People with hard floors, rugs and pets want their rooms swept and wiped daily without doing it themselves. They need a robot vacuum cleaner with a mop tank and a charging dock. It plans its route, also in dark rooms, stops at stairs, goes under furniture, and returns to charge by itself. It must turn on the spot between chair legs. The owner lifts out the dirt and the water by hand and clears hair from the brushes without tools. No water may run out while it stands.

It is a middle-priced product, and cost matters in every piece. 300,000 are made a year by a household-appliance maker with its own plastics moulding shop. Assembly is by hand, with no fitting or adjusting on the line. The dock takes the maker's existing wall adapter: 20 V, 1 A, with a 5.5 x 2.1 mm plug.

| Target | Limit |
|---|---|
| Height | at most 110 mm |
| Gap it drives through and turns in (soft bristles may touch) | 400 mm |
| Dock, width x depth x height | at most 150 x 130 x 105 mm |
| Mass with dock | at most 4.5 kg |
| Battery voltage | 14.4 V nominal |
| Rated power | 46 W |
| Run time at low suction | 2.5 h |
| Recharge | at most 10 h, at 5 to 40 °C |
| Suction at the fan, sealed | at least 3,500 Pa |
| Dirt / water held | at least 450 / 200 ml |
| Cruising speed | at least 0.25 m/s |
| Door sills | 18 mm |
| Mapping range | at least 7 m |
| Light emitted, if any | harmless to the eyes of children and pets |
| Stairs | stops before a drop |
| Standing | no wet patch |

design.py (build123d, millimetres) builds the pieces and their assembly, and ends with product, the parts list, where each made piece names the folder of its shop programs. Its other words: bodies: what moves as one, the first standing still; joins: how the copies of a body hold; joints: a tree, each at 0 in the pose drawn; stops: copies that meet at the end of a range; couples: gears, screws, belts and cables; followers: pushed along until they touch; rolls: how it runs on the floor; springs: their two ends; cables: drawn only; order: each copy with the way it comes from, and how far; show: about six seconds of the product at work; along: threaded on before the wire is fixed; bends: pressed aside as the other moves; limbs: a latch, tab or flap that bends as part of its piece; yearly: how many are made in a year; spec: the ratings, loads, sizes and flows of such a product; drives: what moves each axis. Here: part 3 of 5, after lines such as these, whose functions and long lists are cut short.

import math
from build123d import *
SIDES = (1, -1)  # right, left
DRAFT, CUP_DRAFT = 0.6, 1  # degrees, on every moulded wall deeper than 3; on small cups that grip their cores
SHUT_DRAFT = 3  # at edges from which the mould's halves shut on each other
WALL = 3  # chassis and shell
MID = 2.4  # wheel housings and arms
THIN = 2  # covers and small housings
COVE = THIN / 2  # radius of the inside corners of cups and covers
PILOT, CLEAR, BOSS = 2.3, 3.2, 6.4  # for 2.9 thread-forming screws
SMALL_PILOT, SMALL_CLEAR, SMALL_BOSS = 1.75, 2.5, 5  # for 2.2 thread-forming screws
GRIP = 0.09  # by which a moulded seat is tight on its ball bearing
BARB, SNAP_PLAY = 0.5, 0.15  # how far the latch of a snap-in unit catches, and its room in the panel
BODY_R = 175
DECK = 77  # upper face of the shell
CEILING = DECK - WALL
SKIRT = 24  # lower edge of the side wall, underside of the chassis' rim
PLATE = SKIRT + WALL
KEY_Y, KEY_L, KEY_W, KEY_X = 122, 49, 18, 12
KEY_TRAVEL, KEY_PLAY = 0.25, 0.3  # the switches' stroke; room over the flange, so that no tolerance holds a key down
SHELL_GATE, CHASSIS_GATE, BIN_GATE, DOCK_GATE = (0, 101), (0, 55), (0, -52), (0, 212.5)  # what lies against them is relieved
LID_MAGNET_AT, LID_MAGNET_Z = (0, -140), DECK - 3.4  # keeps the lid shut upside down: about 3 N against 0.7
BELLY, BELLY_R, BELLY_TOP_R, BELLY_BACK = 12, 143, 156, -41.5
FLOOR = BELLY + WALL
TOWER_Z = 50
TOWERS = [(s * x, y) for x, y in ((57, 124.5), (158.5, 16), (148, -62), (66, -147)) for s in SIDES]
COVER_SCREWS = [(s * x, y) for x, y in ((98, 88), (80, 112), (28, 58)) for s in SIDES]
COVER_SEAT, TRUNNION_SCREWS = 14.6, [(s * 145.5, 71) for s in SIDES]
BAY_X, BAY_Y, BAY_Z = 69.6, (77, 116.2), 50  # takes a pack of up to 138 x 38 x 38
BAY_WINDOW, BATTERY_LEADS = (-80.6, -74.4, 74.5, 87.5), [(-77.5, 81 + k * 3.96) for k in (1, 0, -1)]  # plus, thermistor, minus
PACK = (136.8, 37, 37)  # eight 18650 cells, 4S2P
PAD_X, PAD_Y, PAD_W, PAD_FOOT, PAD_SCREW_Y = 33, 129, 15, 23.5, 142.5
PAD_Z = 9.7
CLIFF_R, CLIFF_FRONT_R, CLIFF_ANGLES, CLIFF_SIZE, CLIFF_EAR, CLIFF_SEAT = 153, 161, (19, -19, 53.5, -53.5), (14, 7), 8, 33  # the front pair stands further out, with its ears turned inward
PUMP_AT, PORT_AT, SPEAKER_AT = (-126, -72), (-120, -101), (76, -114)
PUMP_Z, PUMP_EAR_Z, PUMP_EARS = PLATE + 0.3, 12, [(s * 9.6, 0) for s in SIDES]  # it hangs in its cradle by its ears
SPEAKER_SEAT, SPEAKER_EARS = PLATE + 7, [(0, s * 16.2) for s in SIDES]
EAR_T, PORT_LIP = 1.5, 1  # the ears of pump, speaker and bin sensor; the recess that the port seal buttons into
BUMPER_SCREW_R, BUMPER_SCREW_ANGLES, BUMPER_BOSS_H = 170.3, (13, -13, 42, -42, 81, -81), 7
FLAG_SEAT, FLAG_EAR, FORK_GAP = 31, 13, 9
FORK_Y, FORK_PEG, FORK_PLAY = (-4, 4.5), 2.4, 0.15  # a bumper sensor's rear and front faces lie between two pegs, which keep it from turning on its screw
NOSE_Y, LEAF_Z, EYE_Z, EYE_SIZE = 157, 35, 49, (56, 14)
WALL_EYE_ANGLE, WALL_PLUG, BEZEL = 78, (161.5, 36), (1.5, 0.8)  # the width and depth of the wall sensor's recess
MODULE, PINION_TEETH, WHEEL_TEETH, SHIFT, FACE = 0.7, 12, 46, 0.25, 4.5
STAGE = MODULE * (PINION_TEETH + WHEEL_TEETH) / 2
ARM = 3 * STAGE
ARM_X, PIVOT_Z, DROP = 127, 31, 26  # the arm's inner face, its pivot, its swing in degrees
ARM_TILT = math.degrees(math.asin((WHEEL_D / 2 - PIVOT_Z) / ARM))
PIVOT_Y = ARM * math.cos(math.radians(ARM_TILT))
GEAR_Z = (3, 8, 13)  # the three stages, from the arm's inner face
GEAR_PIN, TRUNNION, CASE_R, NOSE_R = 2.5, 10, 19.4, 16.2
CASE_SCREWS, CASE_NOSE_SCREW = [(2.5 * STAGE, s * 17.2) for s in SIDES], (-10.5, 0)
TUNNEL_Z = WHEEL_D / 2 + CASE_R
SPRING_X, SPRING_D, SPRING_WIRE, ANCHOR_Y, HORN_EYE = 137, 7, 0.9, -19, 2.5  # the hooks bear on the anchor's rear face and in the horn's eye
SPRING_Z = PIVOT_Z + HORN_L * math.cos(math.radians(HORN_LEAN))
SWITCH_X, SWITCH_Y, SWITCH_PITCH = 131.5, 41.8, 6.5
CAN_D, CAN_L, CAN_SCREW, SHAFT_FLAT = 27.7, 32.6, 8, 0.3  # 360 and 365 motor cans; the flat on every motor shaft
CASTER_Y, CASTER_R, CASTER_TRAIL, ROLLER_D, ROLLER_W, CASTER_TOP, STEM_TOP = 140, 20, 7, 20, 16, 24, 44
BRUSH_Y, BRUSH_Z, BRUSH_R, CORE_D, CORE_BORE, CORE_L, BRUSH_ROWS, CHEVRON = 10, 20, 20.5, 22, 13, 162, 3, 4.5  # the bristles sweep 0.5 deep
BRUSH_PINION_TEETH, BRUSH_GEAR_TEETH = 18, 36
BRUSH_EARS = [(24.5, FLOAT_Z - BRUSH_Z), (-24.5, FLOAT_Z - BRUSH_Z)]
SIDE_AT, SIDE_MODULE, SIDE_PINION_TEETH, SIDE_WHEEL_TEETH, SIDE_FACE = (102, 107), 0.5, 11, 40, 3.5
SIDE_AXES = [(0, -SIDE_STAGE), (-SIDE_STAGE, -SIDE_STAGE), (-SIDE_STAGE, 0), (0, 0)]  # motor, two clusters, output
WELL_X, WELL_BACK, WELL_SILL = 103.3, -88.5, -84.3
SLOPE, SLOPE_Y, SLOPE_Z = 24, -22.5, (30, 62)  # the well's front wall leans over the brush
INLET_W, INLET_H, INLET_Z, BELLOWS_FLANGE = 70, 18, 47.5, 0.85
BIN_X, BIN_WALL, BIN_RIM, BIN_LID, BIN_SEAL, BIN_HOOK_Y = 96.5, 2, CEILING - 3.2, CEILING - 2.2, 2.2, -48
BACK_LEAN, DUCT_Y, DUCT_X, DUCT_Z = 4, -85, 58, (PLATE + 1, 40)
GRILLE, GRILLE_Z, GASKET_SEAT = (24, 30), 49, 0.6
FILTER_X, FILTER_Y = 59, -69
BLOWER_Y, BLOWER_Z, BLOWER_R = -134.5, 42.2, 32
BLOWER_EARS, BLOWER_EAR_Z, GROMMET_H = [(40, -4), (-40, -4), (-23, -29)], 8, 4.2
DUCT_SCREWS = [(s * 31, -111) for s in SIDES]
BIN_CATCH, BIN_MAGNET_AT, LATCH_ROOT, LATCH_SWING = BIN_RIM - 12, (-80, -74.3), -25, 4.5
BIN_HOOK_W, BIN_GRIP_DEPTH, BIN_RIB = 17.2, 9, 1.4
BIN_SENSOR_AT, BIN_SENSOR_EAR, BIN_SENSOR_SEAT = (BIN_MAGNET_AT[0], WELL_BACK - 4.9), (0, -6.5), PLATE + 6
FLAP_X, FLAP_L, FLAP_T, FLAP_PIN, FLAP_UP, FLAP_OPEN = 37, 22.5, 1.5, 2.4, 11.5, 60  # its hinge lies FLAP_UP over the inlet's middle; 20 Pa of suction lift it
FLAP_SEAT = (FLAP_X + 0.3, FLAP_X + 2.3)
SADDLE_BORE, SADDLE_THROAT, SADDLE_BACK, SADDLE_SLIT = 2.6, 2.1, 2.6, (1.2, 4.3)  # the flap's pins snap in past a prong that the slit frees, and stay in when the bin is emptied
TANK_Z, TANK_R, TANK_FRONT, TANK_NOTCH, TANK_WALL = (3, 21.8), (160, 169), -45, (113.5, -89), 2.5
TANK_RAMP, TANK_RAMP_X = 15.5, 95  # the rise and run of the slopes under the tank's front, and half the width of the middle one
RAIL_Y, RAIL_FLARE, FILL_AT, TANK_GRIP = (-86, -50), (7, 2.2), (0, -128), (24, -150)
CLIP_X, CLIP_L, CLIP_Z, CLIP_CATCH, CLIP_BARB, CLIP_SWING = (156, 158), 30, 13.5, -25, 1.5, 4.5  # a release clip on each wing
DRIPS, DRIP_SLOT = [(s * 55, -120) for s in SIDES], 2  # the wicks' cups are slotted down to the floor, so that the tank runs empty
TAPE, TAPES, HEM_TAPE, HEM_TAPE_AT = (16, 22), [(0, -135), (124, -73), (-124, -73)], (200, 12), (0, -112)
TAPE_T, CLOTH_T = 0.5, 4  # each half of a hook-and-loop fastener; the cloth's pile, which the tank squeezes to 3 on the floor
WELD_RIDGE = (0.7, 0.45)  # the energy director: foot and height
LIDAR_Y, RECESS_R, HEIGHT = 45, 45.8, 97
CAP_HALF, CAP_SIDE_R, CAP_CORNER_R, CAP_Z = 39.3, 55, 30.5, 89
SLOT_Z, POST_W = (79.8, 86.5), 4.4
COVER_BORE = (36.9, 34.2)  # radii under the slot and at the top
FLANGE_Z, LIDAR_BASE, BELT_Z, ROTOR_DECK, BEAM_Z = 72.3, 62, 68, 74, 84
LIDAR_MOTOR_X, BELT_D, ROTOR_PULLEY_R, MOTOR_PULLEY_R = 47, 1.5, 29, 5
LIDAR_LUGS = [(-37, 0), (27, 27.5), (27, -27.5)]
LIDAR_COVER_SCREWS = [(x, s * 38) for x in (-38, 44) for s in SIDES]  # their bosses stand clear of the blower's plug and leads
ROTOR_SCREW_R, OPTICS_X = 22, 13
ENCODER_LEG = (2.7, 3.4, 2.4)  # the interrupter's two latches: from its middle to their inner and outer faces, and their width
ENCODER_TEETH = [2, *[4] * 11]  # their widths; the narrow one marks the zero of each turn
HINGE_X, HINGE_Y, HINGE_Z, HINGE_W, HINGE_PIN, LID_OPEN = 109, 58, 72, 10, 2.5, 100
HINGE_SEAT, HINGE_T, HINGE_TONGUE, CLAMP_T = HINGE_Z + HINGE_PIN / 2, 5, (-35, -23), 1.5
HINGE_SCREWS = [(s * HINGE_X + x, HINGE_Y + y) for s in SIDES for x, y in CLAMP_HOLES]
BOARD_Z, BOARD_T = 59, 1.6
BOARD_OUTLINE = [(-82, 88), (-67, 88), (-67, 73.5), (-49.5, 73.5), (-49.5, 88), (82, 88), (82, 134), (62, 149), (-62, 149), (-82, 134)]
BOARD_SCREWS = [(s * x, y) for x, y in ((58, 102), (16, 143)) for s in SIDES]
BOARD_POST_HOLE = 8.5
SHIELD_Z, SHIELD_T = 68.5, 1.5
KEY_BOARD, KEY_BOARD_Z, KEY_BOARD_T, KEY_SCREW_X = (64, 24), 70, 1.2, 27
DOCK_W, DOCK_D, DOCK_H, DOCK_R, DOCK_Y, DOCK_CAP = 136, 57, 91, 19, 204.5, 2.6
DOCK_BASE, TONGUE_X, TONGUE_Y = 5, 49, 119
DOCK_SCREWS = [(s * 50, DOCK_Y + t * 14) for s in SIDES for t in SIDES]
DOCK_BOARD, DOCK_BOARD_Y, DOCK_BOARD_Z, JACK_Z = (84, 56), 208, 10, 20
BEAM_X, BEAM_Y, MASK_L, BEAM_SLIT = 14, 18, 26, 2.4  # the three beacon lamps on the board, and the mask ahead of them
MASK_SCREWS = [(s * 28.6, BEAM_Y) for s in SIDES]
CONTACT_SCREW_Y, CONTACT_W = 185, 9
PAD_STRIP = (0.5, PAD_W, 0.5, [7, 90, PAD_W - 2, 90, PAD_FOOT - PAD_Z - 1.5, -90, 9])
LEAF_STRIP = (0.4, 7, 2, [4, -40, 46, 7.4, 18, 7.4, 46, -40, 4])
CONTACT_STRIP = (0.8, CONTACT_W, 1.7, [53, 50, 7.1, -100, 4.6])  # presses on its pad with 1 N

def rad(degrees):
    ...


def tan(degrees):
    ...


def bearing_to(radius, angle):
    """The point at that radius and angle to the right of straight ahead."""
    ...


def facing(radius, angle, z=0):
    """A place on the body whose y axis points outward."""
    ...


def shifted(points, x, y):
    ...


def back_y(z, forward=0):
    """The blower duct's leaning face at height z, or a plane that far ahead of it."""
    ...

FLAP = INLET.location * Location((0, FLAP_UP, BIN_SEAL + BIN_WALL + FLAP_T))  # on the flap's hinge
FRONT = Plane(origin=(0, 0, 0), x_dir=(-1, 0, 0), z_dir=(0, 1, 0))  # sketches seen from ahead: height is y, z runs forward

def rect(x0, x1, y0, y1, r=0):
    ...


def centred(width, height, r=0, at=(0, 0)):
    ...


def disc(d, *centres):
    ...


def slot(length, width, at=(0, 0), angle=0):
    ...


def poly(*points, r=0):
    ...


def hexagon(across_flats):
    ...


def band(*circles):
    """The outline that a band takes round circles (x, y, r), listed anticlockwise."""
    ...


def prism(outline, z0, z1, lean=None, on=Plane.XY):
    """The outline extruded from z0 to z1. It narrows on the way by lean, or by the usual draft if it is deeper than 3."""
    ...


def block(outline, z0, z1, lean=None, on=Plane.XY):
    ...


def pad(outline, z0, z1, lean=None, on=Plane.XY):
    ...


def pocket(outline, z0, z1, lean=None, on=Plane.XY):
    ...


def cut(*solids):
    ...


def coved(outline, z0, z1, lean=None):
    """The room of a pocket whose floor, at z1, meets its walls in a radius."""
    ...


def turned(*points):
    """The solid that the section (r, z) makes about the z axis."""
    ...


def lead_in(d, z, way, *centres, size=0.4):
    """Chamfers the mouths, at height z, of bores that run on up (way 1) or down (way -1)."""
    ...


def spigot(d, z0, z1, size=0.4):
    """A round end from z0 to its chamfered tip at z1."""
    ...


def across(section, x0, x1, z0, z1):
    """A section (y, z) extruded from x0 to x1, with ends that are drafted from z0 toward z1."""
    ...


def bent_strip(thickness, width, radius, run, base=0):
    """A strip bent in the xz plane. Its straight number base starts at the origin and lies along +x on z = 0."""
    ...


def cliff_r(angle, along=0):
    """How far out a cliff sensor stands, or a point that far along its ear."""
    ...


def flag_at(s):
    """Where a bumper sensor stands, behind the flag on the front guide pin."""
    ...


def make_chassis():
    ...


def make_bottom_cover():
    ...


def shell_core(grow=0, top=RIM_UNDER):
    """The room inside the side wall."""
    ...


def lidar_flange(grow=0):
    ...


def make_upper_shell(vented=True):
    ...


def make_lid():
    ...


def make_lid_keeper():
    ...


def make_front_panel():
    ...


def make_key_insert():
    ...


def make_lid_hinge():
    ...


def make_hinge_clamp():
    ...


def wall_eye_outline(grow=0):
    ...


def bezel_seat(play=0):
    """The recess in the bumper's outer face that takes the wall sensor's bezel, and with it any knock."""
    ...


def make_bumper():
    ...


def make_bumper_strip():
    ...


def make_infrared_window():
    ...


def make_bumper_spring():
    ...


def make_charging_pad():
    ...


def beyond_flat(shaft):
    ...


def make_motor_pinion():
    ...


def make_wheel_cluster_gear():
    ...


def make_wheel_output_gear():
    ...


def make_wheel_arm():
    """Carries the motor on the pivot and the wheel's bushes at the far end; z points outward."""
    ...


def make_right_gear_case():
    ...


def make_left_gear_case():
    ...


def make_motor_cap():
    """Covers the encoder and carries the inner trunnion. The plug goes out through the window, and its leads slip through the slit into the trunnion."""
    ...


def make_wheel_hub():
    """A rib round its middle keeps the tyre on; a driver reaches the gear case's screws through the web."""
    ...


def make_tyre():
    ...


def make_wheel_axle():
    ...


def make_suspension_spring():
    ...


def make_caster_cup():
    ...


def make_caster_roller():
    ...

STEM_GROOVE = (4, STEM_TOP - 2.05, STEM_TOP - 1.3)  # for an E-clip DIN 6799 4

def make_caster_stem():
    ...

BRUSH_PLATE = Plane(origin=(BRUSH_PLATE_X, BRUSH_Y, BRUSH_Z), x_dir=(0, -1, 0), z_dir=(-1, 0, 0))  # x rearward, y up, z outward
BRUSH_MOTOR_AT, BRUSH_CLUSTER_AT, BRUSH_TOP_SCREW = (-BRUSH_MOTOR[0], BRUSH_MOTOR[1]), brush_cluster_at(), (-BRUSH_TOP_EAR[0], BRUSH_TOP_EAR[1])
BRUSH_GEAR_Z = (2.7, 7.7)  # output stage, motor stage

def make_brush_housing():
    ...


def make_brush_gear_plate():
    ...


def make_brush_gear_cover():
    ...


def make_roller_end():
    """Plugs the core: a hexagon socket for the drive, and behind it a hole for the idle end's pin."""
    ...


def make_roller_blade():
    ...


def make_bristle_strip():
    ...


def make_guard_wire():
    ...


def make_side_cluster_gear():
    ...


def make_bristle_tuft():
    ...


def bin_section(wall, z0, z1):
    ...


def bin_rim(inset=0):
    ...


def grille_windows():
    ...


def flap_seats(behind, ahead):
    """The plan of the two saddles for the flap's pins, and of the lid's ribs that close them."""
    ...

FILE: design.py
def make_dust_bin():
    inner = BIN_X - BIN_WALL
    with BuildPart() as tub:
        add(across(bin_section(0, FLOOR, BIN_RIM), -BIN_X, BIN_X, BIN_RIM, FLOOR))
        pad(bin_rim(), BIN_RIM - THIN, BIN_RIM)
        pad([rect(s * (BIN_X - 1), s * (BIN_X + 2), BIN_HOOK_Y - 8, BIN_HOOK_Y + 8) for s in SIDES], BIN_RIM - THIN, BIN_CATCH)  # for the lid's hooks
        hollow = across(bin_section(BIN_WALL, FLOOR + BIN_WALL, BIN_RIM), -inner, inner, BIN_RIM, FLOOR)
        hollow = hollow.fillet(COVE, [edge for edge in hollow.edges() if edge.center().Z < BIN_RIM - 1])
        rails = [rect(s * FILTER_X, s * (FILTER_X + 2.3), -95, FILTER_Y + 2.3) + rect(s * (FILTER_X - 3.5), s * (FILTER_X + 1), FILTER_Y, FILTER_Y + 2.3) for s in SIDES]
        _, pin_y, pin_z = FLAP.position
        notch = block(disc(SADDLE_BORE, (pin_y, pin_z)) + centred(SADDLE_THROAT, FLAP_PIN, at=(pin_y, pin_z + FLAP_PIN / 2)), -inner, inner, 0, Plane.YZ)
        slit = block(rect(-inner, inner, pin_y - SADDLE_BORE / 2, pin_y - SADDLE_BORE / 2 + SADDLE_SLIT[0]), pin_z, pin_z - SADDLE_SLIT[1])
        slit = slit.fillet(0.5, slit.edges().filter_by(Axis.X).group_by(Axis.Z)[0])
        saddles = [saddle - notch - slit for saddle in prism(flap_seats(SADDLE_BACK, 4), SLOPE_Z[0] + 15, pin_z + FLAP_PIN / 2)]
        cut(hollow.cut(*prism(rails, FLOOR, BIN_RIM - 2), *saddles))
        x, y = BIN_MAGNET_AT
        pad(disc(13, (x, y)) + rect(x - 6.5, x + 6.5, y - 7, y) - disc(10.15, (x, y)), FLOOR + BIN_WALL, FLOOR + BIN_WALL + 5)
        pocket(grille_windows(), -95, -78, 0, FRONT)
        rise = (BIN_SEAL + BIN_WALL / 2) * math.sin(rad(SLOPE))
        pocket(centred(INLET_W, INLET_H * math.cos(rad(SLOPE)), 2, (0, INLET_Z + rise)), -30, 0, 0, FRONT)
    return tub.part


def make_bin_flap():
    """Lies on the inlet by its weight and keeps the dirt in; the air stream lifts it."""
    with BuildPart() as flap:
        pad(rect(-FLAP_X, FLAP_X, -FLAP_L, 0), -FLAP_T, 0)
        pad(disc(FLAP_PIN), -FLAP_SEAT[1] - 0.5, FLAP_SEAT[1] + 0.5, 0, Plane.YZ)
    return flap.part


def bin_hook_window(s, reach=2.3):
    return rect(s * (BIN_X + 0.3), s * (BIN_X + reach), BIN_HOOK_Y - BIN_HOOK_W / 2, BIN_HOOK_Y + BIN_HOOK_W / 2)


def make_bin_lid():
    top, edge, catch = BIN_LID + THIN, BIN_X + 2.3, BIN_CATCH - 0.05
    grips = [(0, BIN_HOOK_Y + t * 12 + 8) for t in SIDES]
    with BuildPart() as lid:
        pad(bin_rim() + rect(-edge - 1.5, edge + 1.5, BIN_HOOK_Y - 11, BIN_HOOK_Y + 11, 1) - [bin_hook_window(s) for s in SIDES], BIN_LID, top)
        pad([centred(48, 20, 7, at) for at in grips], BIN_LID, BIN_LID - BIN_GRIP_DEPTH)
        pad([centred(2 * (BIN_X - BIN_WALL - 1), BIN_RIB, at=at) for at in grips], BIN_LID, BIN_LID - BIN_GRIP_DEPTH)  # ribs that carry the bin from the grips to the hooks
        pocket([centred(44.4, 16.4, 5.2, at) for at in grips], top, BIN_LID - 7.2)
        pad((bin_rim(4.2) - bin_rim(5.6)) & rect(-200, 200, FILTER_Y + 4, 0), BIN_LID, BIN_LID - 3)
        pad(flap_seats(3.4, 1.2), BIN_LID, FLAP.position.Z + FLAP_PIN / 2 + 0.5)
        for s in SIDES:
            hook = poly(*((s * (edge + dx), z) for dx, z in ((0, BIN_LID), (1.45, BIN_LID), (1.25, catch - 4), (0.4, catch - 4), (-1, catch - 0.4), (-1, catch), (-0.15, catch))))
            add(block(hook, -BIN_HOOK_Y - 9, -BIN_HOOK_Y + 9, 0, Plane.XZ) & block(centred(300, BIN_HOOK_W, at=(0, BIN_HOOK_Y)), BIN_LID, catch - 5, SHUT_DRAFT))
    return lid.part


def make_bin_gasket():
    with BuildPart() as gasket:
        pad(bin_rim(0.05) - bin_rim(3.15), 0, -1.5)
    return gasket.part


def make_filter():
    bottom, top = FLOOR + BIN_WALL, BIN_LID
    back = lambda z: back_y(z, BIN_SEAL + BIN_WALL)
    pleats = [(x, FILTER_Y - (2 if k % 2 else 10)) for k, x in enumerate(range(-57, 58, 3))]
    with BuildPart() as cartridge:
        section = poly((back(bottom + COVE), bottom + COVE), (back(bottom) + COVE, bottom), (FILTER_Y, bottom), (FILTER_Y + 0.55, BIN_RIM), (FILTER_Y + 0.55, top), (back(BIN_RIM) + 0.2, top), (back(BIN_RIM), BIN_RIM))
        add(across(section, -FILTER_X - 0.55, FILTER_X + 0.55, top, bottom))
        pocket(rect(-FILTER_X + 4, FILTER_X - 4, bottom + 3, top - 3), -95, -60, 0, FRONT)
        pad(poly(*pleats, *((x, y - 1) for x, y in pleats[::-1])), bottom + 2, top - 2, 0)
    return cartridge.part


def plenum_outline(wall=0):
    return band((DUCT_X - 6, -99, 6 - wall), (-DUCT_X + 6, -99, 6 - wall), (0, BLOWER_Y, 25 - wall)) + rect(-DUCT_X + wall, DUCT_X - wall, -99, DUCT_Y - wall)


def make_blower_duct():
    low, deck = DUCT_Z
    top = CEILING - 0.3
    ahead = lambda wall: block(poly((back_y(0, -wall), 0), (0, 0), (0, 90), (back_y(90, -wall), 90)), -100, 100, 0, Plane.YZ)
    with BuildPart() as duct:
        pad(plenum_outline(), low, deck)
        pad(rect(-DUCT_X + 0.2, DUCT_X - 0.2, -100, DUCT_Y), deck, top)
        cut(ahead(0))
        rooms = coved(plenum_outline(THIN), low, deck - THIN) + coved(rect(-DUCT_X + THIN, DUCT_X - THIN, -98, DUCT_Y), low, top - THIN)
        cut(rooms - ahead(THIN))
        pocket([disc(28, (0, BLOWER_Y)), disc(CLEAR, *DUCT_SCREWS)], deck - THIN, deck)
        pocket(disc(42.4, (0, BLOWER_Y)), deck, deck - GASKET_SEAT)
        pocket(grille_windows(), -91, -80, 0, FRONT)
    return duct.part


def make_duct_gasket():
    with BuildPart() as gasket:
        pad(plenum_outline(-0.3) - plenum_outline(3.2), 0, 1.5)
    return gasket.part


def make_outlet_gasket():
    with BuildPart() as gasket:
        pad(centred(2 * DUCT_X - 2, GRILLE[1] + 8, 3) - centred(2 * DUCT_X - 11, GRILLE[1] + 0.6, 1.5), 0, 3)
    return gasket.part


def make_blower_gasket():
    with BuildPart() as gasket:
        pad(disc(42) - disc(28), 0, 4, 0)
    return gasket.part


def tank_plan(inset=0, grip=True):
    """What the bin's well and the finger recess at the rear leave to the tank."""
    (x, y), (grip_x, grip_y) = TANK_NOTCH, TANK_GRIP
    plan = rect(-200, 200, -200, TANK_FRONT - inset) - rect(-x - inset, x + inset, y - inset, 0, 2 + inset)
    return plan - rect(-grip_x - inset, grip_x + inset, -210, grip_y + inset, 6 + inset) if grip else plan


def tank_rim(inset):
    return disc(2 * (TANK_R[1] - inset)) & tank_plan(inset)


def tank_ramps(wall=0):
    """The room under the slopes by which a sill lifts the tank: one in the middle, and one across both wings."""
    low, back = TANK_Z[0] - 2, wall * math.sqrt(2)
    under = lambda front: poly((front + 4, low), (front + 4, TANK_Z[0] + TANK_RAMP + 4 + back), (front - back - TANK_RAMP - 2, low))
    return [across(under(TANK_NOTCH[1]), -TANK_RAMP_X - wall, TANK_RAMP_X + wall, low, 30), across(under(TANK_FRONT), -200, 200, low, 30)]


def tank_body(wall):
    (low, high), (foot, rim) = TANK_Z, TANK_R
    flare = (rim - foot) / (high - low)
    cone = turned((0, low + wall), (foot - 1.1 * wall + flare * wall, low + wall), (rim - 1.1 * wall, high), (0, high))
    return (cone & block(tank_plan(wall), high, low - 1)).solid().cut(*tank_ramps(wall))


def make_tank():
    low, high = TANK_Z
    (inner, outer), tip, (foot, rise) = CLIP_X, TANK_FRONT + CLIP_L, WELD_RIDGE
    with BuildPart() as tank:
        add(tank_body(0))
        for s in SIDES:  # release clips, rooted in the ramp: 4 N on each frees a square catch 1.5 deep
            clip = [(inner, TANK_FRONT - 6), (outer, TANK_FRONT - 6), (outer, CLIP_CATCH), (outer + CLIP_BARB, CLIP_CATCH), (outer + CLIP_BARB, CLIP_CATCH + 0.8), (outer, CLIP_CATCH + 5), (outer, tip), (inner, tip)]
            pad(poly(*((s * x, y) for x, y in clip)), high, CLIP_Z)
        cut(tank_body(TANK_WALL))
        pad([centred(1.8, 20, at=(x, y)) for x, y in ((-85, -117), (-28, -122), (28, -122), (85, -117), (-130, -74), (130, -74))], low + TANK_WALL, high - 0.6)  # baffles
        pad(tank_rim((TANK_WALL - foot) / 2) - tank_rim((TANK_WALL + foot) / 2), high, high + rise, 30)  # melts into the lid
        pad(disc(11, *DRIPS) - disc(8.1, *DRIPS) - [centred(12, DRIP_SLOT, at=drip) for drip in DRIPS], low + TANK_WALL, low + TANK_WALL + 3)
        pocket(disc(2, *DRIPS), low, low + TANK_WALL)
        pocket([centred(*(v + 0.4 for v in size), 2, at) for size, at in ((HEM_TAPE, HEM_TAPE_AT), *((TAPE, at) for at in TAPES))], low, low + 2 * TAPE_T)  # the fasteners lie flush
    return tank.part


def tongue_lead(s):
    """The slope under the front of a tongue."""
    end, low = TANK_FRONT - 4, TANK_Z[1]
    return block(poly((end - 4, low), (end + 1, low), (end + 1, low + 1.5)), s * WELL_X, s * TANK_NOTCH[0], 0, Plane.YZ)


def make_tank_lid():
    low, top, x, end = TANK_Z[1], TANK_Z[1] + THIN, WELL_X + 3.3, TANK_FRONT - 4
    with BuildPart() as lid:
        outline = disc(2 * TANK_R[1]) & tank_plan(grip=False)
        for s in SIDES:  # tongues that ride on the rails
            outline += poly(*((s * u, v) for u, v in ((x, TANK_NOTCH[1] - 1), (TANK_NOTCH[0] + 1, TANK_NOTCH[1] - 1), (TANK_NOTCH[0] + 1, end), (x + 2.2, end), (x, end - 6))))
        pad(outline, low, top)
        cut(*(tongue_lead(s) for s in SIDES))
        inside = lambda inset: disc(2 * (TANK_R[1] - inset - 0.9)) & tank_plan(inset)
        pad(inside(TANK_WALL + 0.1) - inside(TANK_WALL + 1.4), low, low - 1.2)  # locates the lid for welding
        pad((disc(2 * TANK_R[1] - 0.4) - disc(2 * TANK_R[1] - 4.4)) & rect(1.5 - TANK_GRIP[0], TANK_GRIP[0] - 1.5, -200, 0), low, low - 4.5)  # a finger hooks behind this lip
        pad(disc(29, FILL_AT), low, low - 2.4)
        pocket(disc(25, FILL_AT), top, low - 0.4)
        pocket(disc(14, FILL_AT), low - 0.4, low - 2.4)
        pocket(disc(2.5, PORT_AT), low, top)
    return lid.part


def make_tank_plug():
    with BuildPart() as plug:
        pad(disc(20) + slot(16, 7, (4, 0)), 0, 2)
        pad(disc(14.5) - disc(10.5), 0, -4, 0)
    return plug.part


def make_port_seal():
    """Buttons into the chassis' floor, takes the pump's hose above and presses on the tank below."""
    with BuildPart() as seal:
        add(turned((1, SKIRT - 0.8), (2.2, SKIRT - 0.8), (3.6, SKIRT + 0.5), (3.6, SKIRT + PORT_LIP), (2.95, SKIRT + PORT_LIP), (2.95, PLATE), (5, PLATE), (5, PLATE + 1.5),
                   (2.7, PLATE + 1.5), (2.6, PLATE + 7), (1.4, PLATE + 7), (1.35, PLATE + 2), (1, PLATE + 2)))
    return seal.part


def make_wick():
    with BuildPart() as wick:
        pad(disc(8.3), 0, 3)
    return wick.part


def make_mop_cloth():
    """Microfibre with an overlocked edge. Its sewn-on loop tapes cling to the tank's hook tapes, and it peels off for washing."""
    behind_ramps = rect(-200, 200, -200, TANK_FRONT - TANK_RAMP - 1) - rect(-TANK_RAMP_X - 1, TANK_RAMP_X + 1, TANK_NOTCH[1] - TANK_RAMP - 1, 0)
    with BuildPart() as cloth:
        pad(disc(2 * TANK_R[0] - 2) & tank_plan(1) & behind_ramps, 0, CLOTH_T, 0)
    return cloth.part


# ---------------------------------------------------------------- lidar

def cap_outline(inset=0):
    """A square with arched sides and round corners."""
    with BuildSketch() as outline:
        Rectangle(100, 100)
        for angle in range(0, 360, 90):
            with Locations(Location(bearing_to(CAP_SIDE_R - CAP_HALF, angle), (0, 0, 90 - angle))):
                Circle(CAP_SIDE_R - inset, mode=Mode.INTERSECT)
        fillet(outline.vertices(), CAP_CORNER_R - inset)
    return outline.sketch


def make_lidar_cap():
    with BuildPart() as cap:
        pad(cap_outline(), CAP_Z, HEIGHT, 1.5)
        fillet(cap.faces().sort_by(Axis.Z)[-1].edges(), 2)
        cut(coved(cap_outline(1.8), CAP_Z, HEIGHT - 1.8, 1.5))
    return cap.part


def make_lidar_cover():
    low, high = SLOT_Z
    top, shelf = HEIGHT - 1.8, FLANGE_Z + THIN
    with BuildPart() as cover:
        pad(lidar_flange() - disc(85.6), FLANGE_Z, shelf)
        with BuildSketch(Plane.XZ):
            with BuildLine():
                Polyline((42, DECK + 0.2), (44.8, DECK), (44.9, FLANGE_Z), (42.8, FLANGE_Z), (42.7, DECK - 1.9), (40.5, DECK - 1.6), (38, DECK - 0.2), (COVER_BORE[0], low - 1), (COVER_BORE[1], top),
                         (COVER_BORE[1] + 1.8, top), (COVER_BORE[0] + 1.7, low - 0.6))
                RadiusArc((COVER_BORE[0] + 1.7, low - 0.6), (42, DECK + 0.2), -5)
            make_face()
        revolve()
        for s in SIDES:  # the scanning slot, between the rear post and two front posts
            pocket(poly((s * POST_W / 2, low), (s * 45, low - 0.5), (s * 45, high + 0.5), (s * POST_W / 2, high), r=1.5), -23, 45, 0, Plane.XZ)
        pocket(centred(46, high - low + 0.6, 1.5, (0, (low + high) / 2)), 42, 20, on=FRONT)
        pocket(disc(CLEAR, *LIDAR_COVER_SCREWS), FLANGE_Z, shelf)
    return cover.part


LIDAR_MOTOR_SCREWS = [(LIDAR_MOTOR_X, s * 8.5) for s in SIDES]
ROTOR_SCREWS = [(0, s * ROTOR_SCREW_R) for s in SIDES]
OPTICS_SCREWS = [(s * ROTOR_SCREW_R, 0) for s in SIDES]
BEARING_Z = LIDAR_BASE + THIN + 0.5


def make_lidar_frame():
    top = LIDAR_BASE + THIN
    with BuildPart() as frame:
        pad(band((0, 0, 31), (LIDAR_MOTOR_X, 0, 13.5)) + [band((*lug, 4), (0, 0, 16)) for lug in LIDAR_LUGS], LIDAR_BASE, top)
        pad(disc(36), top, BEARING_Z + 6)
        pocket(disc(32 - GRIP), BEARING_Z + 6, BEARING_Z, 0)  # a 6804 bearing is pressed in to the shoulder
        lead_in(32 - GRIP, BEARING_Z + 6, -1)
        pocket(disc(29), BEARING_Z, top)
        pocket([disc(6.1, (LIDAR_MOTOR_X, 0)), disc(2.2, *LIDAR_MOTOR_SCREWS), disc(CLEAR, *LIDAR_LUGS), disc(4), disc(3, (6, 26))], LIDAR_BASE, top)  # face of a 300 motor
        inner, outer, wide = ENCODER_LEG
        pocket([rect(s * (inner - BARB - 0.2), s * (outer + 0.05), ROTOR_SCREW_R - wide / 2 - 0.1, ROTOR_SCREW_R + wide / 2 + 0.1) for s in SIDES], LIDAR_BASE, top)
    return frame.part

def make_lidar_rotor():
    drum, under = 2 * ROTOR_PULLEY_R - BELT_D, ROTOR_DECK - THIN
    with BuildPart() as rotor:
        pad(disc(drum + 4), BELT_Z - 2.3, BELT_Z - 1)
        pad(disc(drum + 0.05), BELT_Z - 1, ROTOR_DECK, CUP_DRAFT)
        pocket(disc(drum - 3.6), BELT_Z - 2.3, under, CUP_DRAFT)
        pad(disc(23), under, BEARING_Z + 7)
        spigot(20 + GRIP, BEARING_Z + 7, BEARING_Z + 1.2)
        pocket(disc(16.6), BEARING_Z + 1.2, under, CUP_DRAFT)
        pad([rect(ROTOR_SCREW_R - 0.7, ROTOR_SCREW_R + 0.7, -w / 2, w / 2).moved(Location((0, 0), (0, 0, 15 + 360 * k / len(ENCODER_TEETH)))) for k, w in enumerate(ENCODER_TEETH)], under, BELT_Z - 1)
        pocket([disc(5), disc(SMALL_CLEAR, *ROTOR_SCREWS), disc(2.2, *OPTICS_SCREWS)], under, ROTOR_DECK)
    return rotor.part


def make_lidar_hood():
    drum, top = 2 * ROTOR_PULLEY_R - BELT_D, HEIGHT - 4
    with BuildPart() as hood:
        pad(disc(drum + 3.8), BELT_Z + 1, top)
        fillet(hood.faces().sort_by(Axis.Z)[-1].edges(), 1.5)
        cut(coved(disc(drum + 0.3), BELT_Z + 1, top - 1.7))
        pad(disc(SMALL_BOSS, *ROTOR_SCREWS), top - 1.7, ROTOR_DECK)
        pocket(disc(SMALL_PILOT, *ROTOR_SCREWS), ROTOR_DECK, ROTOR_DECK + 7)
        pocket(disc(8, (OPTICS_X, BEAM_Z), (-OPTICS_X, BEAM_Z)), 18, 35, 0, FRONT)
    return hood.part


def make_lidar_pulley():
    floor = MOTOR_PULLEY_R - BELT_D / 2
    with BuildPart() as pulley:
        add(turned((0.98, -2.2), (6, -2.2), (6, -1.3), (floor, -0.6), (floor, 0.6), (6, 1.3), (6, 2.2), (0.98, 2.2)))
        pad(beyond_flat(2), -2.2, 2.2, 0)
        for s in SIDES:
            lead_in(1.96, s * 2.2, -s, size=SHAFT_FLAT)
    return pulley.part


# ---------------------------------------------------------------- boards

def make_main_board():
    with BuildPart() as board:
        pad(poly(*BOARD_OUTLINE), 0, BOARD_T)
        pocket([disc(CLEAR, *BOARD_SCREWS), disc(BOARD_POST_HOLE, *TOWERS[:2])], 0, BOARD_T)
    return board.part


def make_board_shield():
    foot, top = BOARD_Z + BOARD_T, SHIELD_Z + SHIELD_T
    key_screws = [(s * KEY_SCREW_X, KEY_Y) for s in SIDES]
    with BuildPart() as shield:
        outline = poly((-70, 97), (70, 97), (70, 131), (56, 140), (26, 140), (21, 149), (-21, 149), (-26, 140), (-56, 140), (-70, 131), r=2)
        pad(outline, SHIELD_Z, top)
        pad(disc(9.4, *BOARD_SCREWS), SHIELD_Z, foot)
        pocket(disc(6.6, *BOARD_SCREWS), top, foot + SHIELD_T)
        pocket(disc(CLEAR, *BOARD_SCREWS), foot, foot + SHIELD_T)
        pad(disc(SMALL_BOSS, *key_screws), SHIELD_Z, top - 7)
        pocket(disc(SMALL_PILOT, *key_screws), top, top - 6)
        pocket(disc(BOARD_POST_HOLE, *TOWERS[:2]), SHIELD_Z, top)
    return shield.part


def make_key_board():
    with BuildPart() as board:
        pad(centred(*KEY_BOARD), 0, KEY_BOARD_T)
        pocket(disc(SMALL_CLEAR, (KEY_SCREW_X, 0), (-KEY_SCREW_X, 0)), 0, KEY_BOARD_T)
    return board.part


def make_dock_board():
    with BuildPart() as board:
        pad(centred(*DOCK_BOARD), 0, BOARD_T)
        pocket(disc(SMALL_CLEAR, *MASK_SCREWS), 0, BOARD_T)
    return board.part


def make_beacon_mask():
    """Gives each lamp a room of its own. The middle one shines through a slit, 4 degrees to each side; the outer ones past an edge on their axes, outward only."""
    front = BOARD_T + MASK_L
    with BuildPart() as mask:
        pad(centred(54, 11, 2, (0, BEAM_Y)), BOARD_T, front)
        pad(disc(SMALL_BOSS, *MASK_SCREWS), BOARD_T, BOARD_T + 7)
        pocket([centred(12, 7.4, 1, (0, BEAM_Y))] + [rect(s * 7.8, s * 25.2, BEAM_Y - 3.7, BEAM_Y + 3.7, 1) for s in SIDES], BOARD_T, front - 1.8)
        pocket([centred(BEAM_SLIT, 6, at=(0, BEAM_Y))] + [rect(s * BEAM_X, s * 24.4, BEAM_Y - 3, BEAM_Y + 3) for s in SIDES], front - 1.8, front)
        pocket(disc(SMALL_PILOT, *MASK_SCREWS), BOARD_T, BOARD_T + 5.8)
    return mask.part


# ---------------------------------------------------------------- dock

def dock_outline(inset=0):
    return centred(DOCK_W - 2 * inset, DOCK_D - 2 * inset, DOCK_R - inset, (0, DOCK_Y))


def make_dock_base():
    def outline(inset):
        tongue = rect(-TONGUE_X + inset, TONGUE_X - inset, TONGUE_Y + inset, DOCK_Y, 9 - inset) - rect(-18 - inset, 18 + inset, 100, CASTER_Y + 18 + inset, 10 + inset)
        return dock_outline(1 + inset) + tongue
    contact_screws = [(s * PAD_X, CONTACT_SCREW_Y) for s in SIDES]
    with BuildPart() as base:
        pad(outline(0), 0.6, DOCK_BASE, 3)
        pocket(outline(2.2), 0.6, DOCK_BASE - THIN, 3)
        pad(disc(SMALL_BOSS, *contact_screws), DOCK_BASE, DOCK_BASE + 6)
        pocket(disc(SMALL_PILOT, *contact_screws), DOCK_BASE - THIN, DOCK_BASE + 5)
        windows = [rect(s * PAD_X - CONTACT_W / 2 - 0.4, s * PAD_X + CONTACT_W / 2 + 0.4, PAD_Y - 6, PAD_Y + 9) for s in SIDES]
        pocket(windows + [disc(CLEAR, *DOCK_SCREWS), disc(4, *shifted(contact_screws, 0, 7))], DOCK_BASE - THIN, DOCK_BASE)
        pocket(disc(7, DOCK_GATE), DOCK_BASE, DOCK_BASE - 0.6)
    return base.part


def make_dock_body():
    top, floor, half = DOCK_H - DOCK_CAP, DOCK_BASE + THIN, DOCK_BOARD[0] / 2
    with BuildPart() as body:
        pad(dock_outline(0.3), top, DOCK_BASE)
        pocket(dock_outline(2.6), top, floor)
        pad(disc(BOSS, *DOCK_SCREWS), floor, floor + 8)
        pocket(disc(PILOT, *DOCK_SCREWS), DOCK_BASE, floor + 6.5)
        pad([rect(s * (half - 3), s * (half + 3), DOCK_BOARD_Y - 4.5, DOCK_BOARD_Y + 2.9) for s in SIDES], floor, DOCK_BOARD_Z + 30)  # guides for the board
        pocket([rect(s * (half - 4), s * (half + 0.3), DOCK_BOARD_Y - BOARD_T - 0.2, DOCK_BOARD_Y + 0.2) for s in SIDES], DOCK_BOARD_Z, DOCK_BOARD_Z + 30, -DRAFT)
        pocket([slot(15, SMALL_BOSS + 0.4, (s * PAD_X, CONTACT_SCREW_Y + 4), 90) for s in SIDES], DOCK_BASE, floor)
        pocket(disc(8.1, (0, JACK_Z)), DOCK_Y + 20, DOCK_Y + 40, 0, FRONT)  # for a 5.5 x 2.1 socket with an M8 thread
    return body.part


def make_dock_cap():
    under = DOCK_H - DOCK_CAP
    with BuildPart() as cap:
        pad(dock_outline(), under, DOCK_H)
        fillet(cap.faces().sort_by(Axis.Z)[-1].edges(), 0.8)
        pad(dock_outline(2.7) - dock_outline(4.1), under, under - 3)
        pad([centred(1.6, 12, at=(s * 30, DOCK_BOARD_Y)) for s in SIDES], under, DOCK_BOARD_Z + DOCK_BOARD[1] + 0.4)  # hold the board down
    return cap.part


CONTACT_HOLE = 4  # from the strip's root


def make_dock_contact():
    with BuildPart() as contact:
        add(bent_strip(*CONTACT_STRIP))
        pocket(disc(SMALL_CLEAR, (CONTACT_HOLE, 0)), -1, 1)
    return contact.part


# ---------------------------------------------------------------- bought parts

def screw(d, length, head_d, head_h, point=0):
    """A pan-head screw with a cross recess; the head bears on z = 0."""
    with BuildPart() as pan:
        tip = [(0.1 * d, -length), (d / 2, point - length)] if point else [(d / 2, -length)]
        add(turned((0, -length), *tip, (d / 2, 0), (head_d / 2, 0), (head_d / 2, 0.55 * head_h), (head_d / 3, head_h), (0, head_h)))
        pocket(centred(d, 0.22 * d) + centred(0.22 * d, d), head_h, 0.4 * head_h)
    return pan.part


def rod(d, length, bore=0):
    with BuildPart() as piece:
        pad(disc(d) - disc(bore) if bore else disc(d), 0, length, 0)
        chamfer(piece.edges().filter_by(GeomType.CIRCLE).group_by(SortBy.RADIUS)[-1], 0.25 if bore else 0.1 * d)
    return piece.part


def latch(root, tip):
    """The section (along, out) of a snap-in unit's latch, from its root at the nose, past the panel's far face at 0, to its tip."""
    return [(root, -0.7), (root, 0), (-2.8, 0), (-SNAP_PLAY - 0.4, SNAP_PLAY + BARB), (-SNAP_PLAY, SNAP_PLAY + BARB), (-SNAP_PLAY, 0), (tip, 0), (tip, -0.7)]


def motor_can(d, length, boss, shaft, screws, thread):
    """A brushed motor: its face on z = 0, the shaft along +z, the tapped holes on y."""
    with BuildPart() as can:
        pad(disc(d), 0, -length, 0)
        fillet(can.faces().sort_by(Axis.Z)[-1].edges(), 0.8)
        pad(disc(boss), 0, 1.6)
        pad([disc(boss), centred(0.5, 2.6, at=(d / 3, 0)), centred(0.5, 2.6, at=(-d / 3, 0))], -length, -length - 2.5)  # rear bearing and terminals
        pocket(disc(shaft + 0.04), 1.6, -4, 0)
        pocket(disc(thread, (0, screws), (0, -screws)), 0, -4, 0)
    return can.part


def motor_shaft(d, length, seat):
    """Its pinion goes on as far as seat, where the flat in its bore meets the end of the shaft's."""
    with BuildPart() as shaft:
        spigot(d, -3.9, length, 0.25)
        pocket(beyond_flat(d), seat + SHAFT_FLAT, length, 0)
    return shaft.part


def make_wheel_motor():
    with BuildPart() as motor:
        add(motor_can(CAN_D, CAN_L, 10, 2.3, CAN_SCREW, 2.5))
        pad(disc(24), -CAN_L - 2, -CAN_L - 3.2)  # Hall board
        pad(disc(13), -CAN_L - 3.2, -CAN_L - 6)  # magnet disc
    return motor.part


def make_drop_switch():
    with BuildPart() as case:
        pad(rect(-6.4, 6.4, -1.5, 5, 0.4), -2.9, 2.9, 0)
        pad([rect(x - 0.25, x + 0.25, -5, -1.5) for x in (-5.08, 0, 5.08)], -0.6, 0.6)
        pocket(disc(2, (SWITCH_PITCH / 2, 0), (-SWITCH_PITCH / 2, 0)), -2.9, 2.9, 0)
        pocket(disc(1.3, SWITCH_HINGE), -1.7, 1.7, 0)
    return case.part


SWITCH_HINGE = (-5.4, 5.3)


def make_drop_switch_lever():
    with BuildPart() as lever:
        pad((disc(1.2) + rect(0, 10.8, -0.15, 0.15)).moved(Location(SWITCH_HINGE, (0, 0, 12.5))), -1.6, 1.6, 0)
    return lever.part


def make_key_switch():
    with BuildPart() as body:
        pad(centred(6, 6), 0, 3.5, 0)
        pad([centred(9, 0.7, at=(0, s * 2.25)) for s in SIDES], 0, 0.3)
        pocket(disc(3.6), 3.5, 2 - KEY_TRAVEL)
    return body.part


def make_blower():
    ears = [band((*ear, 5.5), (0, 0, 14)) for ear in BLOWER_EARS]
    with BuildPart() as blower:
        pad(disc(2 * BLOWER_R) + rect(10, BLOWER_R - 1, -31, 0), 0, 20, 0)
        pad(ears, BLOWER_EAR_Z, BLOWER_EAR_Z + 1.5)
        pad(disc(38), 20, 25, 0)  # motor
        pad(centred(34, 30, 5), 25, 26.6)  # driver board
        pocket(disc(2 * BLOWER_R - 3) + rect(11.5, BLOWER_R - 2.5, -32, 0), 1.5, 18.5, 0)
        pocket([disc(26)], 0, 1.5)
        pocket(disc(3.05), 18, 24, 0)
        pocket(disc(6.2, *BLOWER_EARS), BLOWER_EAR_Z, BLOWER_EAR_Z + 1.5)
    return blower.part


def make_blower_impeller():
    vane = poly((10, 0), (24, 9), (23.6, 9.8), (9.7, 0.8))
    with BuildPart() as impeller:
        pad(disc(52), 15.5, 17)
        pad([vane.moved(Location((0, 0), (0, 0, a))) for a in range(0, 360, 40)], 4, 15.5, 0)
        pad(disc(52) - disc(26), 2.8, 4)
        pad(disc(3), 12, 23.9, 0)
    return impeller.part


def make_blower_grommet():
    with BuildPart() as grommet:
        add(turned((2, 0), (4.5, 0), (4.5, 1.5), (3.1, 1.5), (3.1, 3), (4.5, 3), (4.5, GROMMET_H), (2, GROMMET_H)))
    return grommet.part


def make_blower_sleeve():
    """Takes the screw's force past the grommet."""
    with BuildPart() as sleeve:
        add(turned((1.6, 0), (2, 0), (2, GROMMET_H), (4, GROMMET_H), (4, GROMMET_H + 0.5), (1.6, GROMMET_H + 0.5)))
    return sleeve.part


def make_battery_connector():
    x0, x1, y0, y1 = BAY_WINDOW
    x, y, half, nose, roof = (x0 + x1) / 2, (y0 + y1) / 2, (x1 - x0) / 2 - SNAP_PLAY, BAY_Z - 7, BAY_Z + WALL
    with BuildPart() as connector:
        pad(centred(2 * half, y1 - y0 - 2 * SNAP_PLAY, 1, (x, y)), nose, roof, 0)
        pad(rect(x0 - 1, x1 + 1, y0 - 1, y1 + 1, 2), roof, roof + 1.2)
        pocket([centred(3, 6, at=(x + s * half, y)) for s in SIDES], nose + 1.5, roof, 0)
        for s in SIDES:
            pad(poly(*((x + s * (half + out), BAY_Z + along) for along, out in latch(-5.5, 1.5))), -y - 2.5, -y + 2.5, 0, Plane.XZ)
        pocket(disc(1.8, *BATTERY_LEADS), nose, roof + 1.2, 0)
    return connector.part


def make_battery():
    length, width, height = PACK
    with BuildPart() as pack:
        pad(centred(width, height, 9, (0, height / 2)), -length / 2, length / 2, 0, Plane.YZ)
    return pack.part


def make_battery_pad():
    with BuildPart() as cushion:
        pad(centred(90, 16, 2), 0, 1.5)
    return cushion.part


def make_cliff_sensor():
    with BuildPart() as sensor:
        pad(centred(*CLIFF_SIZE, 1), 22, CLIFF_SEAT + 1.5, 0)
        pad(slot(CLIFF_EAR + 5, 5, (0, CLIFF_EAR / 2), 90), CLIFF_SEAT, CLIFF_SEAT + 1.5)
        pocket(disc(4, (3.5, 0), (-3.5, 0)), 22, 23)
        pocket(disc(SMALL_CLEAR, (0, CLIFF_EAR)), CLIFF_SEAT, CLIFF_SEAT + 1.5)
    return sensor.part


def make_bumper_sensor():
    with BuildPart() as sensor:
        pad(rect(-FORK_GAP / 2 - 3.5, FORK_GAP / 2 + 3.5, *FORK_Y) - rect(-FORK_GAP / 2, FORK_GAP / 2, 0, 5), -3, 3, 0)  # the beam crosses 1.5 behind the flag
        pad(slot(10, 5, (2.5 - FLAG_EAR, -2)), -0.75, 0.75)
        pocket(disc(SMALL_CLEAR, (-FLAG_EAR, -2)), -1, 1)
    return sensor.part


def make_dock_receiver():
    with BuildPart() as receiver:
        pad(centred(38, 10, 2), 0, 1.6)
        pad(disc(9, (13, 0), (-13, 0)), 1.6, 7, 0)
        pocket(disc(SMALL_CLEAR), 0, 1.6)
    return receiver.part


def make_wall_sensor():
    """Snaps into the bumper from outside."""
    far, y = bearing_to(BODY_R - 2.5, WALL_EYE_ANGLE)
    half = wall_eye_outline(-SNAP_PLAY).bounding_box().size.Y / 2
    square = Location((far, y, EYE_Z), (0, 0, 90 - WALL_EYE_ANGLE))  # on the wall's inner face, with x outward
    with BuildPart() as sensor:
        add(shell_core(2) & block(wall_eye_outline(-SNAP_PLAY), WALL_PLUG[0] - 3, 180, 0, Plane.YZ))
        add(bezel_seat(SNAP_PLAY))
        for s in SIDES:
            cut(block(centred(5.2, 6, at=(-1.6, 0)), s * (half - 1.5), s * half).moved(square))
            add(block(poly(*((along, s * (half + out)) for along, out in latch(-4.3, 0.6))), -2.5, 2.5, 0, Plane.XZ).moved(square))
        pocket(centred(3, 6, at=WALL_PLUG), EYE_Z + half, EYE_Z, 0)  # its keyed socket: the lead is plugged in here before the bumper slides on
    return sensor.part


def make_pump():
    with BuildPart() as pump:
        pad(centred(12, 20, 3, (0, 10)), -10, 8, 0, FRONT)  # diaphragm head
        pad(disc(15.4, (0, 10)) & centred(12, 20, at=(0, 10)), 8, 27, 0, FRONT)  # motor
        pad(disc(2.3, (0, 14)), -10, -15, 0, FRONT)
        pad(slot(math.dist(*PUMP_EARS) + SMALL_BOSS, SMALL_BOSS) - disc(SMALL_CLEAR, *PUMP_EARS), PUMP_EAR_Z, PUMP_EAR_Z + EAR_T)
    return pump.part


def make_speaker():
    with BuildPart() as speaker:
        add(turned((0, -3.8), (6.7, -3.8), (6.7, -2), (11, -2), (12.2, 0), (14, 0), (14, EAR_T), (12, EAR_T), (12, 0.6), (4, -0.8), (2, -0.2), (0, -0.2)))
        pad(slot(math.dist(*SPEAKER_EARS) + SMALL_BOSS, SMALL_BOSS, angle=90) - disc(26) - disc(SMALL_CLEAR, *SPEAKER_EARS), 0, EAR_T)
    return speaker.part


def make_ranging_module():
    with BuildPart() as module:
        pad(centred(50, 15, 3), ROTOR_DECK, BEAM_Z + 5, 0)
        pad(disc(7, (OPTICS_X, BEAM_Z), (-OPTICS_X, BEAM_Z)), 7, 21, 0, FRONT)  # laser and lens
        pocket(disc(2, *OPTICS_SCREWS), ROTOR_DECK, ROTOR_DECK + 4, 0)
    return module.part


def make_lidar_interrupter():
    """Snaps into the lidar's frame."""
    (inner, outer, wide), catch = ENCODER_LEG, -THIN - SNAP_PLAY
    leg = [(2, 2.4), (outer, 2.4), (outer, catch), (outer + BARB, catch), (outer + BARB, catch - 0.3), (outer - 0.2, catch - 1.5), (inner, catch - 1.5), (inner, 1.6), (2, 1.6)]
    with BuildPart() as fork:
        pad(centred(6.4, 4), 0, 5.5, 0)
        pocket(centred(2.6, 4), 5.5, 2.4, 0)
        pad([poly(*((s * y, z) for y, z in leg)) for s in SIDES], -wide / 2, wide / 2, 0, Plane.YZ)
    return fork.part


def make_lidar_belt():
    big, small, span = ROTOR_PULLEY_R, MOTOR_PULLEY_R, LIDAR_MOTOR_X
    path = band((0, 0, big), (span, 0, small)).wire()
    with BuildPart() as belt:
        with BuildSketch(Plane(origin=path @ 0, z_dir=path % 0)):
            Circle(BELT_D / 2)
        sweep(path=path)
    return belt.part


def make_e_clip():
    with BuildPart() as clip:
        pad(disc(9) - disc(STEM_GROOVE[0]) - poly((0, 1.6), (0, -1.6), (6, -2.2), (6, 2.2)), 0, 0.7)
    return clip.part


def fastener_tape(length, width):
    """The hook half or the loop half."""
    with BuildPart() as tape:
        pad(centred(length, width, 2), 0, TAPE_T)
    return tape.part


def make_bin_sensor():
    """Hangs by its ear behind the well's wall, which keeps it from turning."""
    x, y = BIN_SENSOR_EAR
    with BuildPart() as sensor:
        pad(centred(12, 4, 0.5), PLATE + 0.3, BIN_SENSOR_SEAT + EAR_T, 0)
        pad(rect(x - 2.5, x + 2.5, y, 0) + disc(5, (x, y)) - disc(SMALL_CLEAR, (x, y)), BIN_SENSOR_SEAT, BIN_SENSOR_SEAT + EAR_T)
    return sensor.part


def make_dock_socket():
    with BuildPart() as socket:
        add(turned((2.8, 2), (5, 2), (5, 0), (4, 0), (4, -8), (3.25, -8), (3.25, -13), (0, -13), (0, 0.5), (1, 0.5), (1, -7), (2.8, -7)))
    return socket.part


def make_dock_foot():
    with BuildPart() as foot:
        pad(disc(10), 0, -3, 15)
    return foot.part


def make_socket_nut():
    with BuildPart() as nut:
        pad(hexagon(13) - disc(8), 0, 4, 0)
    return nut.part


# ---------------------------------------------------------------- places

def at(x, y, z, turn=0):
    return Location((x, y, z), (0, 0, turn))


FLIP = Location((0, 0, 0), (180, 0, 0))
LIDAR, SIDE, BLOWER = at(0, LIDAR_Y, 0), at(*SIDE_AT, 0), at(0, BLOWER_Y, BLOWER_Z)
ARMS = [Plane(origin=(s * ARM_X, PIVOT_Y, PIVOT_Z), x_dir=(0, -math.cos(rad(ARM_TILT)), math.sin(rad(ARM_TILT))), z_dir=(s, 0, 0)).location for s in SIDES]
SWITCHES = [Location((s * SWITCH_X, SWITCH_Y, TUNNEL_Z + MID + 2.9), (0, 90 - 90 * s, 0)) for s in SIDES]
BRUSH, ROLLER = BRUSH_PLATE.location, at(0, BRUSH_Y, BRUSH_Z) * Plane.YZ.location
DOCK_PLANE = at(0, DOCK_BOARD_Y, DOCK_BOARD_Z + DOCK_BOARD[1] / 2) * Plane.XZ.location
CASTER_AXLE = at(0, CASTER_Y - CASTER_TRAIL, ROLLER_D / 2) * Plane.YZ.location
DOCK_SOCKET = Location((0, DOCK_Y + DOCK_D / 2 - 0.3 - (DOCK_H - DOCK_CAP - JACK_Z) * tan(DRAFT), JACK_Z), (-90 - DRAFT, 0, 0))


def train(centres, pairs):
    """The angle of each shaft of a gear train at which all its teeth mesh; pairs: (driving teeth, driven teeth)."""
    angles = [0]
    for a, b, (driving, driven) in zip(centres, centres[1:], pairs):
        way = math.degrees(math.atan2(b[1] - a[1], b[0] - a[0]))
        angles.append(way + 180 + 180 / driven - (angles[-1] - way) * driving / driven)
    return angles


WHEEL_TURNS = train([(k * STAGE, 0) for k in range(4)], [(PINION_TEETH, WHEEL_TEETH)] * 3)
BRUSH_TURNS = train([BRUSH_MOTOR_AT, BRUSH_CLUSTER_AT, (0, 0)], [(PINION_TEETH, WHEEL_TEETH), (BRUSH_PINION_TEETH, BRUSH_GEAR_TEETH)])
SIDE_TURNS = train(SIDE_AXES, [(SIDE_PINION_TEETH, SIDE_WHEEL_TEETH)] * 3)
ROLLER_TURN = 180 - BRUSH_TURNS[2]  # the roller's socket lies as the drive gear's hexagon does
SIDE_BRUSH = SIDE * at(0, 0, 0, SIDE_TURNS[3] % 90 + 270)

if __name__ == "__main__":
    long_screw, small_screw = screw(2.9, 9.5, 5.5, 2.4, 2.3), screw(2.2, 6.5, 4.2, 1.8, 1.8)  # thread-forming
    deep_screw, case_screw, sleeve = screw(2.9, 13, 5.5, 2.4, 2.3), screw(2.2, 9.5, 4.2, 1.8, 1.8), make_blower_sleeve()
    m2_screw, m25_screw = screw(2, 4, 4, 1.6), screw(2.5, 5, 5, 2.1)  # set with thread lock
    hinge, clamp, charging_pad, cliff_sensor, bumper_sensor = make_lid_hinge(), make_hinge_clamp(), make_charging_pad(), make_cliff_sensor(), make_bumper_sensor()
    arm, wheel_motor, motor_cap, motor_pinion = make_wheel_arm(), make_wheel_motor(), make_motor_cap(), make_motor_pinion()
    wheel_cluster, output_gear, hub, tyre, axle = make_wheel_cluster_gear(), make_wheel_output_gear(), make_wheel_hub(), make_tyre(), make_wheel_axle()
    spring, drop_switch, drop_lever, key_switch = make_suspension_spring(), make_drop_switch(), make_drop_switch_lever(), make_key_switch()
    roller_end, blade, bristles, wire = make_roller_end(), make_roller_blade(), make_bristle_strip(), make_guard_wire()
    side_cluster, tuft, grommet, wick, contact = make_side_cluster_gear(), make_bristle_tuft(), make_blower_grommet(), make_wick(), make_dock_contact()
    tape, front_tape = fastener_tape(*TAPE), fastener_tape(*HEM_TAPE)
    assembly = Compound(children=[
        at(0, 0, 0) * make_chassis(),  # Chassis-1
        at(0, 0, 0) * make_upper_shell(),  # Upper shell-1
        *[at(*p, TOWER_Z - THIN) * FLIP * long_screw for p in TOWERS],  # Shell screw
        at(0, 0, 0) * make_bottom_cover(),  # Bottom cover-1
        *[at(*p, COVER_SEAT - THIN) * FLIP * long_screw for p in COVER_SCREWS],  # Cover screw
        *[at(*p, SKIRT - THIN) * FLIP * small_screw for p in TRUNNION_SCREWS],  # Trunnion screw
        at(0, 0, 0) * make_front_panel(),  # Front panel-1
        at(0, KEY_Y, 0) * make_key_insert(),  # Key insert-1
        at(0, 0, 0) * make_lid(),  # Lid-1
        at(*LID_MAGNET_AT, DECK + 0.05) * make_lid_keeper(),  # Lid keeper-1
        at(*LID_MAGNET_AT, LID_MAGNET_Z) * rod(6, 3),  # Lid magnet-1
        *[at(s * HINGE_X, HINGE_Y, HINGE_Z) * Plane.YZ.location * hinge for s in SIDES],  # Lid hinge
        *[at(s * HINGE_X - 9, HINGE_Y, HINGE_Z) * Plane.YZ.location * rod(HINGE_PIN, 18) for s in SIDES],  # Hinge pin
        *[at(s * HINGE_X, HINGE_Y, HINGE_SEAT) * clamp for s in SIDES],  # Hinge clamp
        *[at(*p, HINGE_SEAT + CLAMP_T) * small_screw for p in HINGE_SCREWS],  # Hinge screw
        at(0, 0, 0) * make_bumper(),  # Bumper-1
        at(0, 0, 0) * make_bumper_strip(),  # Bumper strip-1
        *[facing(BUMPER_SCREW_R, a, SKIRT - THIN - 0.1) * FLIP * small_screw for a in BUMPER_SCREW_ANGLES],  # Bumper screw
        at(0, 0, 0) * make_infrared_window(),  # Infrared window-1
        at(0, 0, 0) * make_wall_sensor(),  # Wall sensor-1
        at(LEAF_STRIP[3][4] / 2, NOSE_Y, LEAF_Z) * FRONT.location * make_bumper_spring(),  # Bumper spring-1
        at(0, NOSE_Y, EYE_Z) * FRONT.location * make_dock_receiver(),  # Dock receiver-1
        *[at(0, NOSE_Y + over, z) * FRONT.location * small_screw for over, z in ((LEAF_STRIP[0], LEAF_Z), (1.6, EYE_Z))],  # Nose screw
        *[Location((*flag_at(s), FLAG_SEAT + 0.75), (0, 90 - 90 * s, 0)) * bumper_sensor for s in SIDES],  # Bumper sensor
        *[at(flag_at(s)[0] - s * FLAG_EAR, flag_at(s)[1] - 2, FLAG_SEAT + 1.5) * small_screw for s in SIDES],  # Bumper sensor screw
        *[facing(cliff_r(a), a) * at(0, 0, 0, 180 * (a in CLIFF_ANGLES[:2])) * cliff_sensor for a in CLIFF_ANGLES],  # Cliff sensor
        *[facing(cliff_r(a, CLIFF_EAR), a, CLIFF_SEAT + 1.5) * small_screw for a in CLIFF_ANGLES],  # Cliff sensor screw
        *[at(s * PAD_X, PAD_Y - PAD_STRIP[3][2] / 2, PAD_Z, 90) * charging_pad for s in SIDES],  # Charging pad
        *[at(s * PAD_X, PAD_SCREW_Y, PAD_FOOT + PAD_STRIP[0]) * small_screw for s in SIDES],  # Pad screw
        at(0, sum(BAY_Y) / 2, BELLY) * make_battery(),  # Battery-1
        at(0, sum(BAY_Y) / 2, BAY_Z - 1.5) * make_battery_pad(),  # Battery pad-1
        at(0, 0, 0) * make_battery_connector(),  # Battery connector-1
        *[a * arm for a in ARMS],  # Wheel arm
        ARMS[0] * make_right_gear_case(),  # Right gear case-1
        ARMS[1] * make_left_gear_case(),  # Left gear case-1
        *[a * at(*p, 0) * FLIP * case_screw for a in ARMS for p in CASE_SCREWS],  # Gear case screw
        *[a * at(*CASE_NOSE_SCREW, 9 + THIN) * small_screw for a in ARMS],  # Case nose screw
        *[a * wheel_motor for a in ARMS],  # Wheel motor
        *[a * motor_shaft(2.3, 8, GEAR_Z[0] - 0.5) for a in ARMS],  # Wheel motor shaft
        *[a * at(0, s * CAN_SCREW, MID) * m25_screw for a in ARMS for s in SIDES],  # Wheel motor screw
        *[a * motor_cap for a in ARMS],  # Motor cap
        *[place * motor_pinion for place in (*(a * at(0, 0, GEAR_Z[0] - 0.5) for a in ARMS), BRUSH * at(*BRUSH_MOTOR_AT, BRUSH_GEAR_Z[1] - 0.4))],  # Motor pinion
        *[a * at(k * STAGE, 0, GEAR_Z[k - 1], WHEEL_TURNS[k]) * wheel_cluster for a in ARMS for k in (1, 2)],  # Wheel cluster gear
        *[a * at(k * STAGE, 0, 1) * rod(GEAR_PIN, 18) for a in ARMS for k in (1, 2)],  # Wheel gear pin
        *[a * at(ARM, 0, GEAR_Z[2], WHEEL_TURNS[3]) * output_gear for a in ARMS],  # Wheel output gear
        *[a * at(ARM, 0, z) * rod(9, 5, 5) for a in ARMS for z in (-10, GEAR_Z[1] - 5.5)],  # Wheel bush
        *[a * at(ARM, 0, 0) * axle for a in ARMS],  # Wheel axle
        *[a * at(ARM, 0, 0) * hub for a in ARMS],  # Wheel hub
        *[a * at(ARM, 0, 0) * tyre for a in ARMS],  # Tyre
        *[at(s * SPRING_X, ANCHOR_Y, SPRING_Z) * FRONT.location * spring for s in SIDES],  # Suspension spring
        *[place * drop_switch for place in SWITCHES],  # Drop switch
        *[place * drop_lever for place in SWITCHES],  # Drop switch lever
        at(0, CASTER_Y, 0) * make_caster_cup(),  # Caster cup-1
        at(0, CASTER_Y, 0) * make_caster_stem(),  # Caster stem-1
        at(0, CASTER_Y, STEM_GROOVE[1] + 0.02) * make_e_clip(),  # Caster clip-1
        CASTER_AXLE * make_caster_roller(),  # Caster roller-1
        CASTER_AXLE * at(0, 0, -12) * rod(3, 24),  # Caster pin-1
        at(0, 0, 0) * make_brush_housing(),  # Brush housing-1
        BRUSH * make_brush_gear_plate(),  # Brush gear plate-1
        BRUSH * make_brush_gear_cover(),  # Brush gear cover-1
        *[BRUSH * at(*p, 2.2 + THIN) * deep_screw for p in (*BRUSH_EARS, BRUSH_TOP_SCREW)],  # Brush gearbox screw
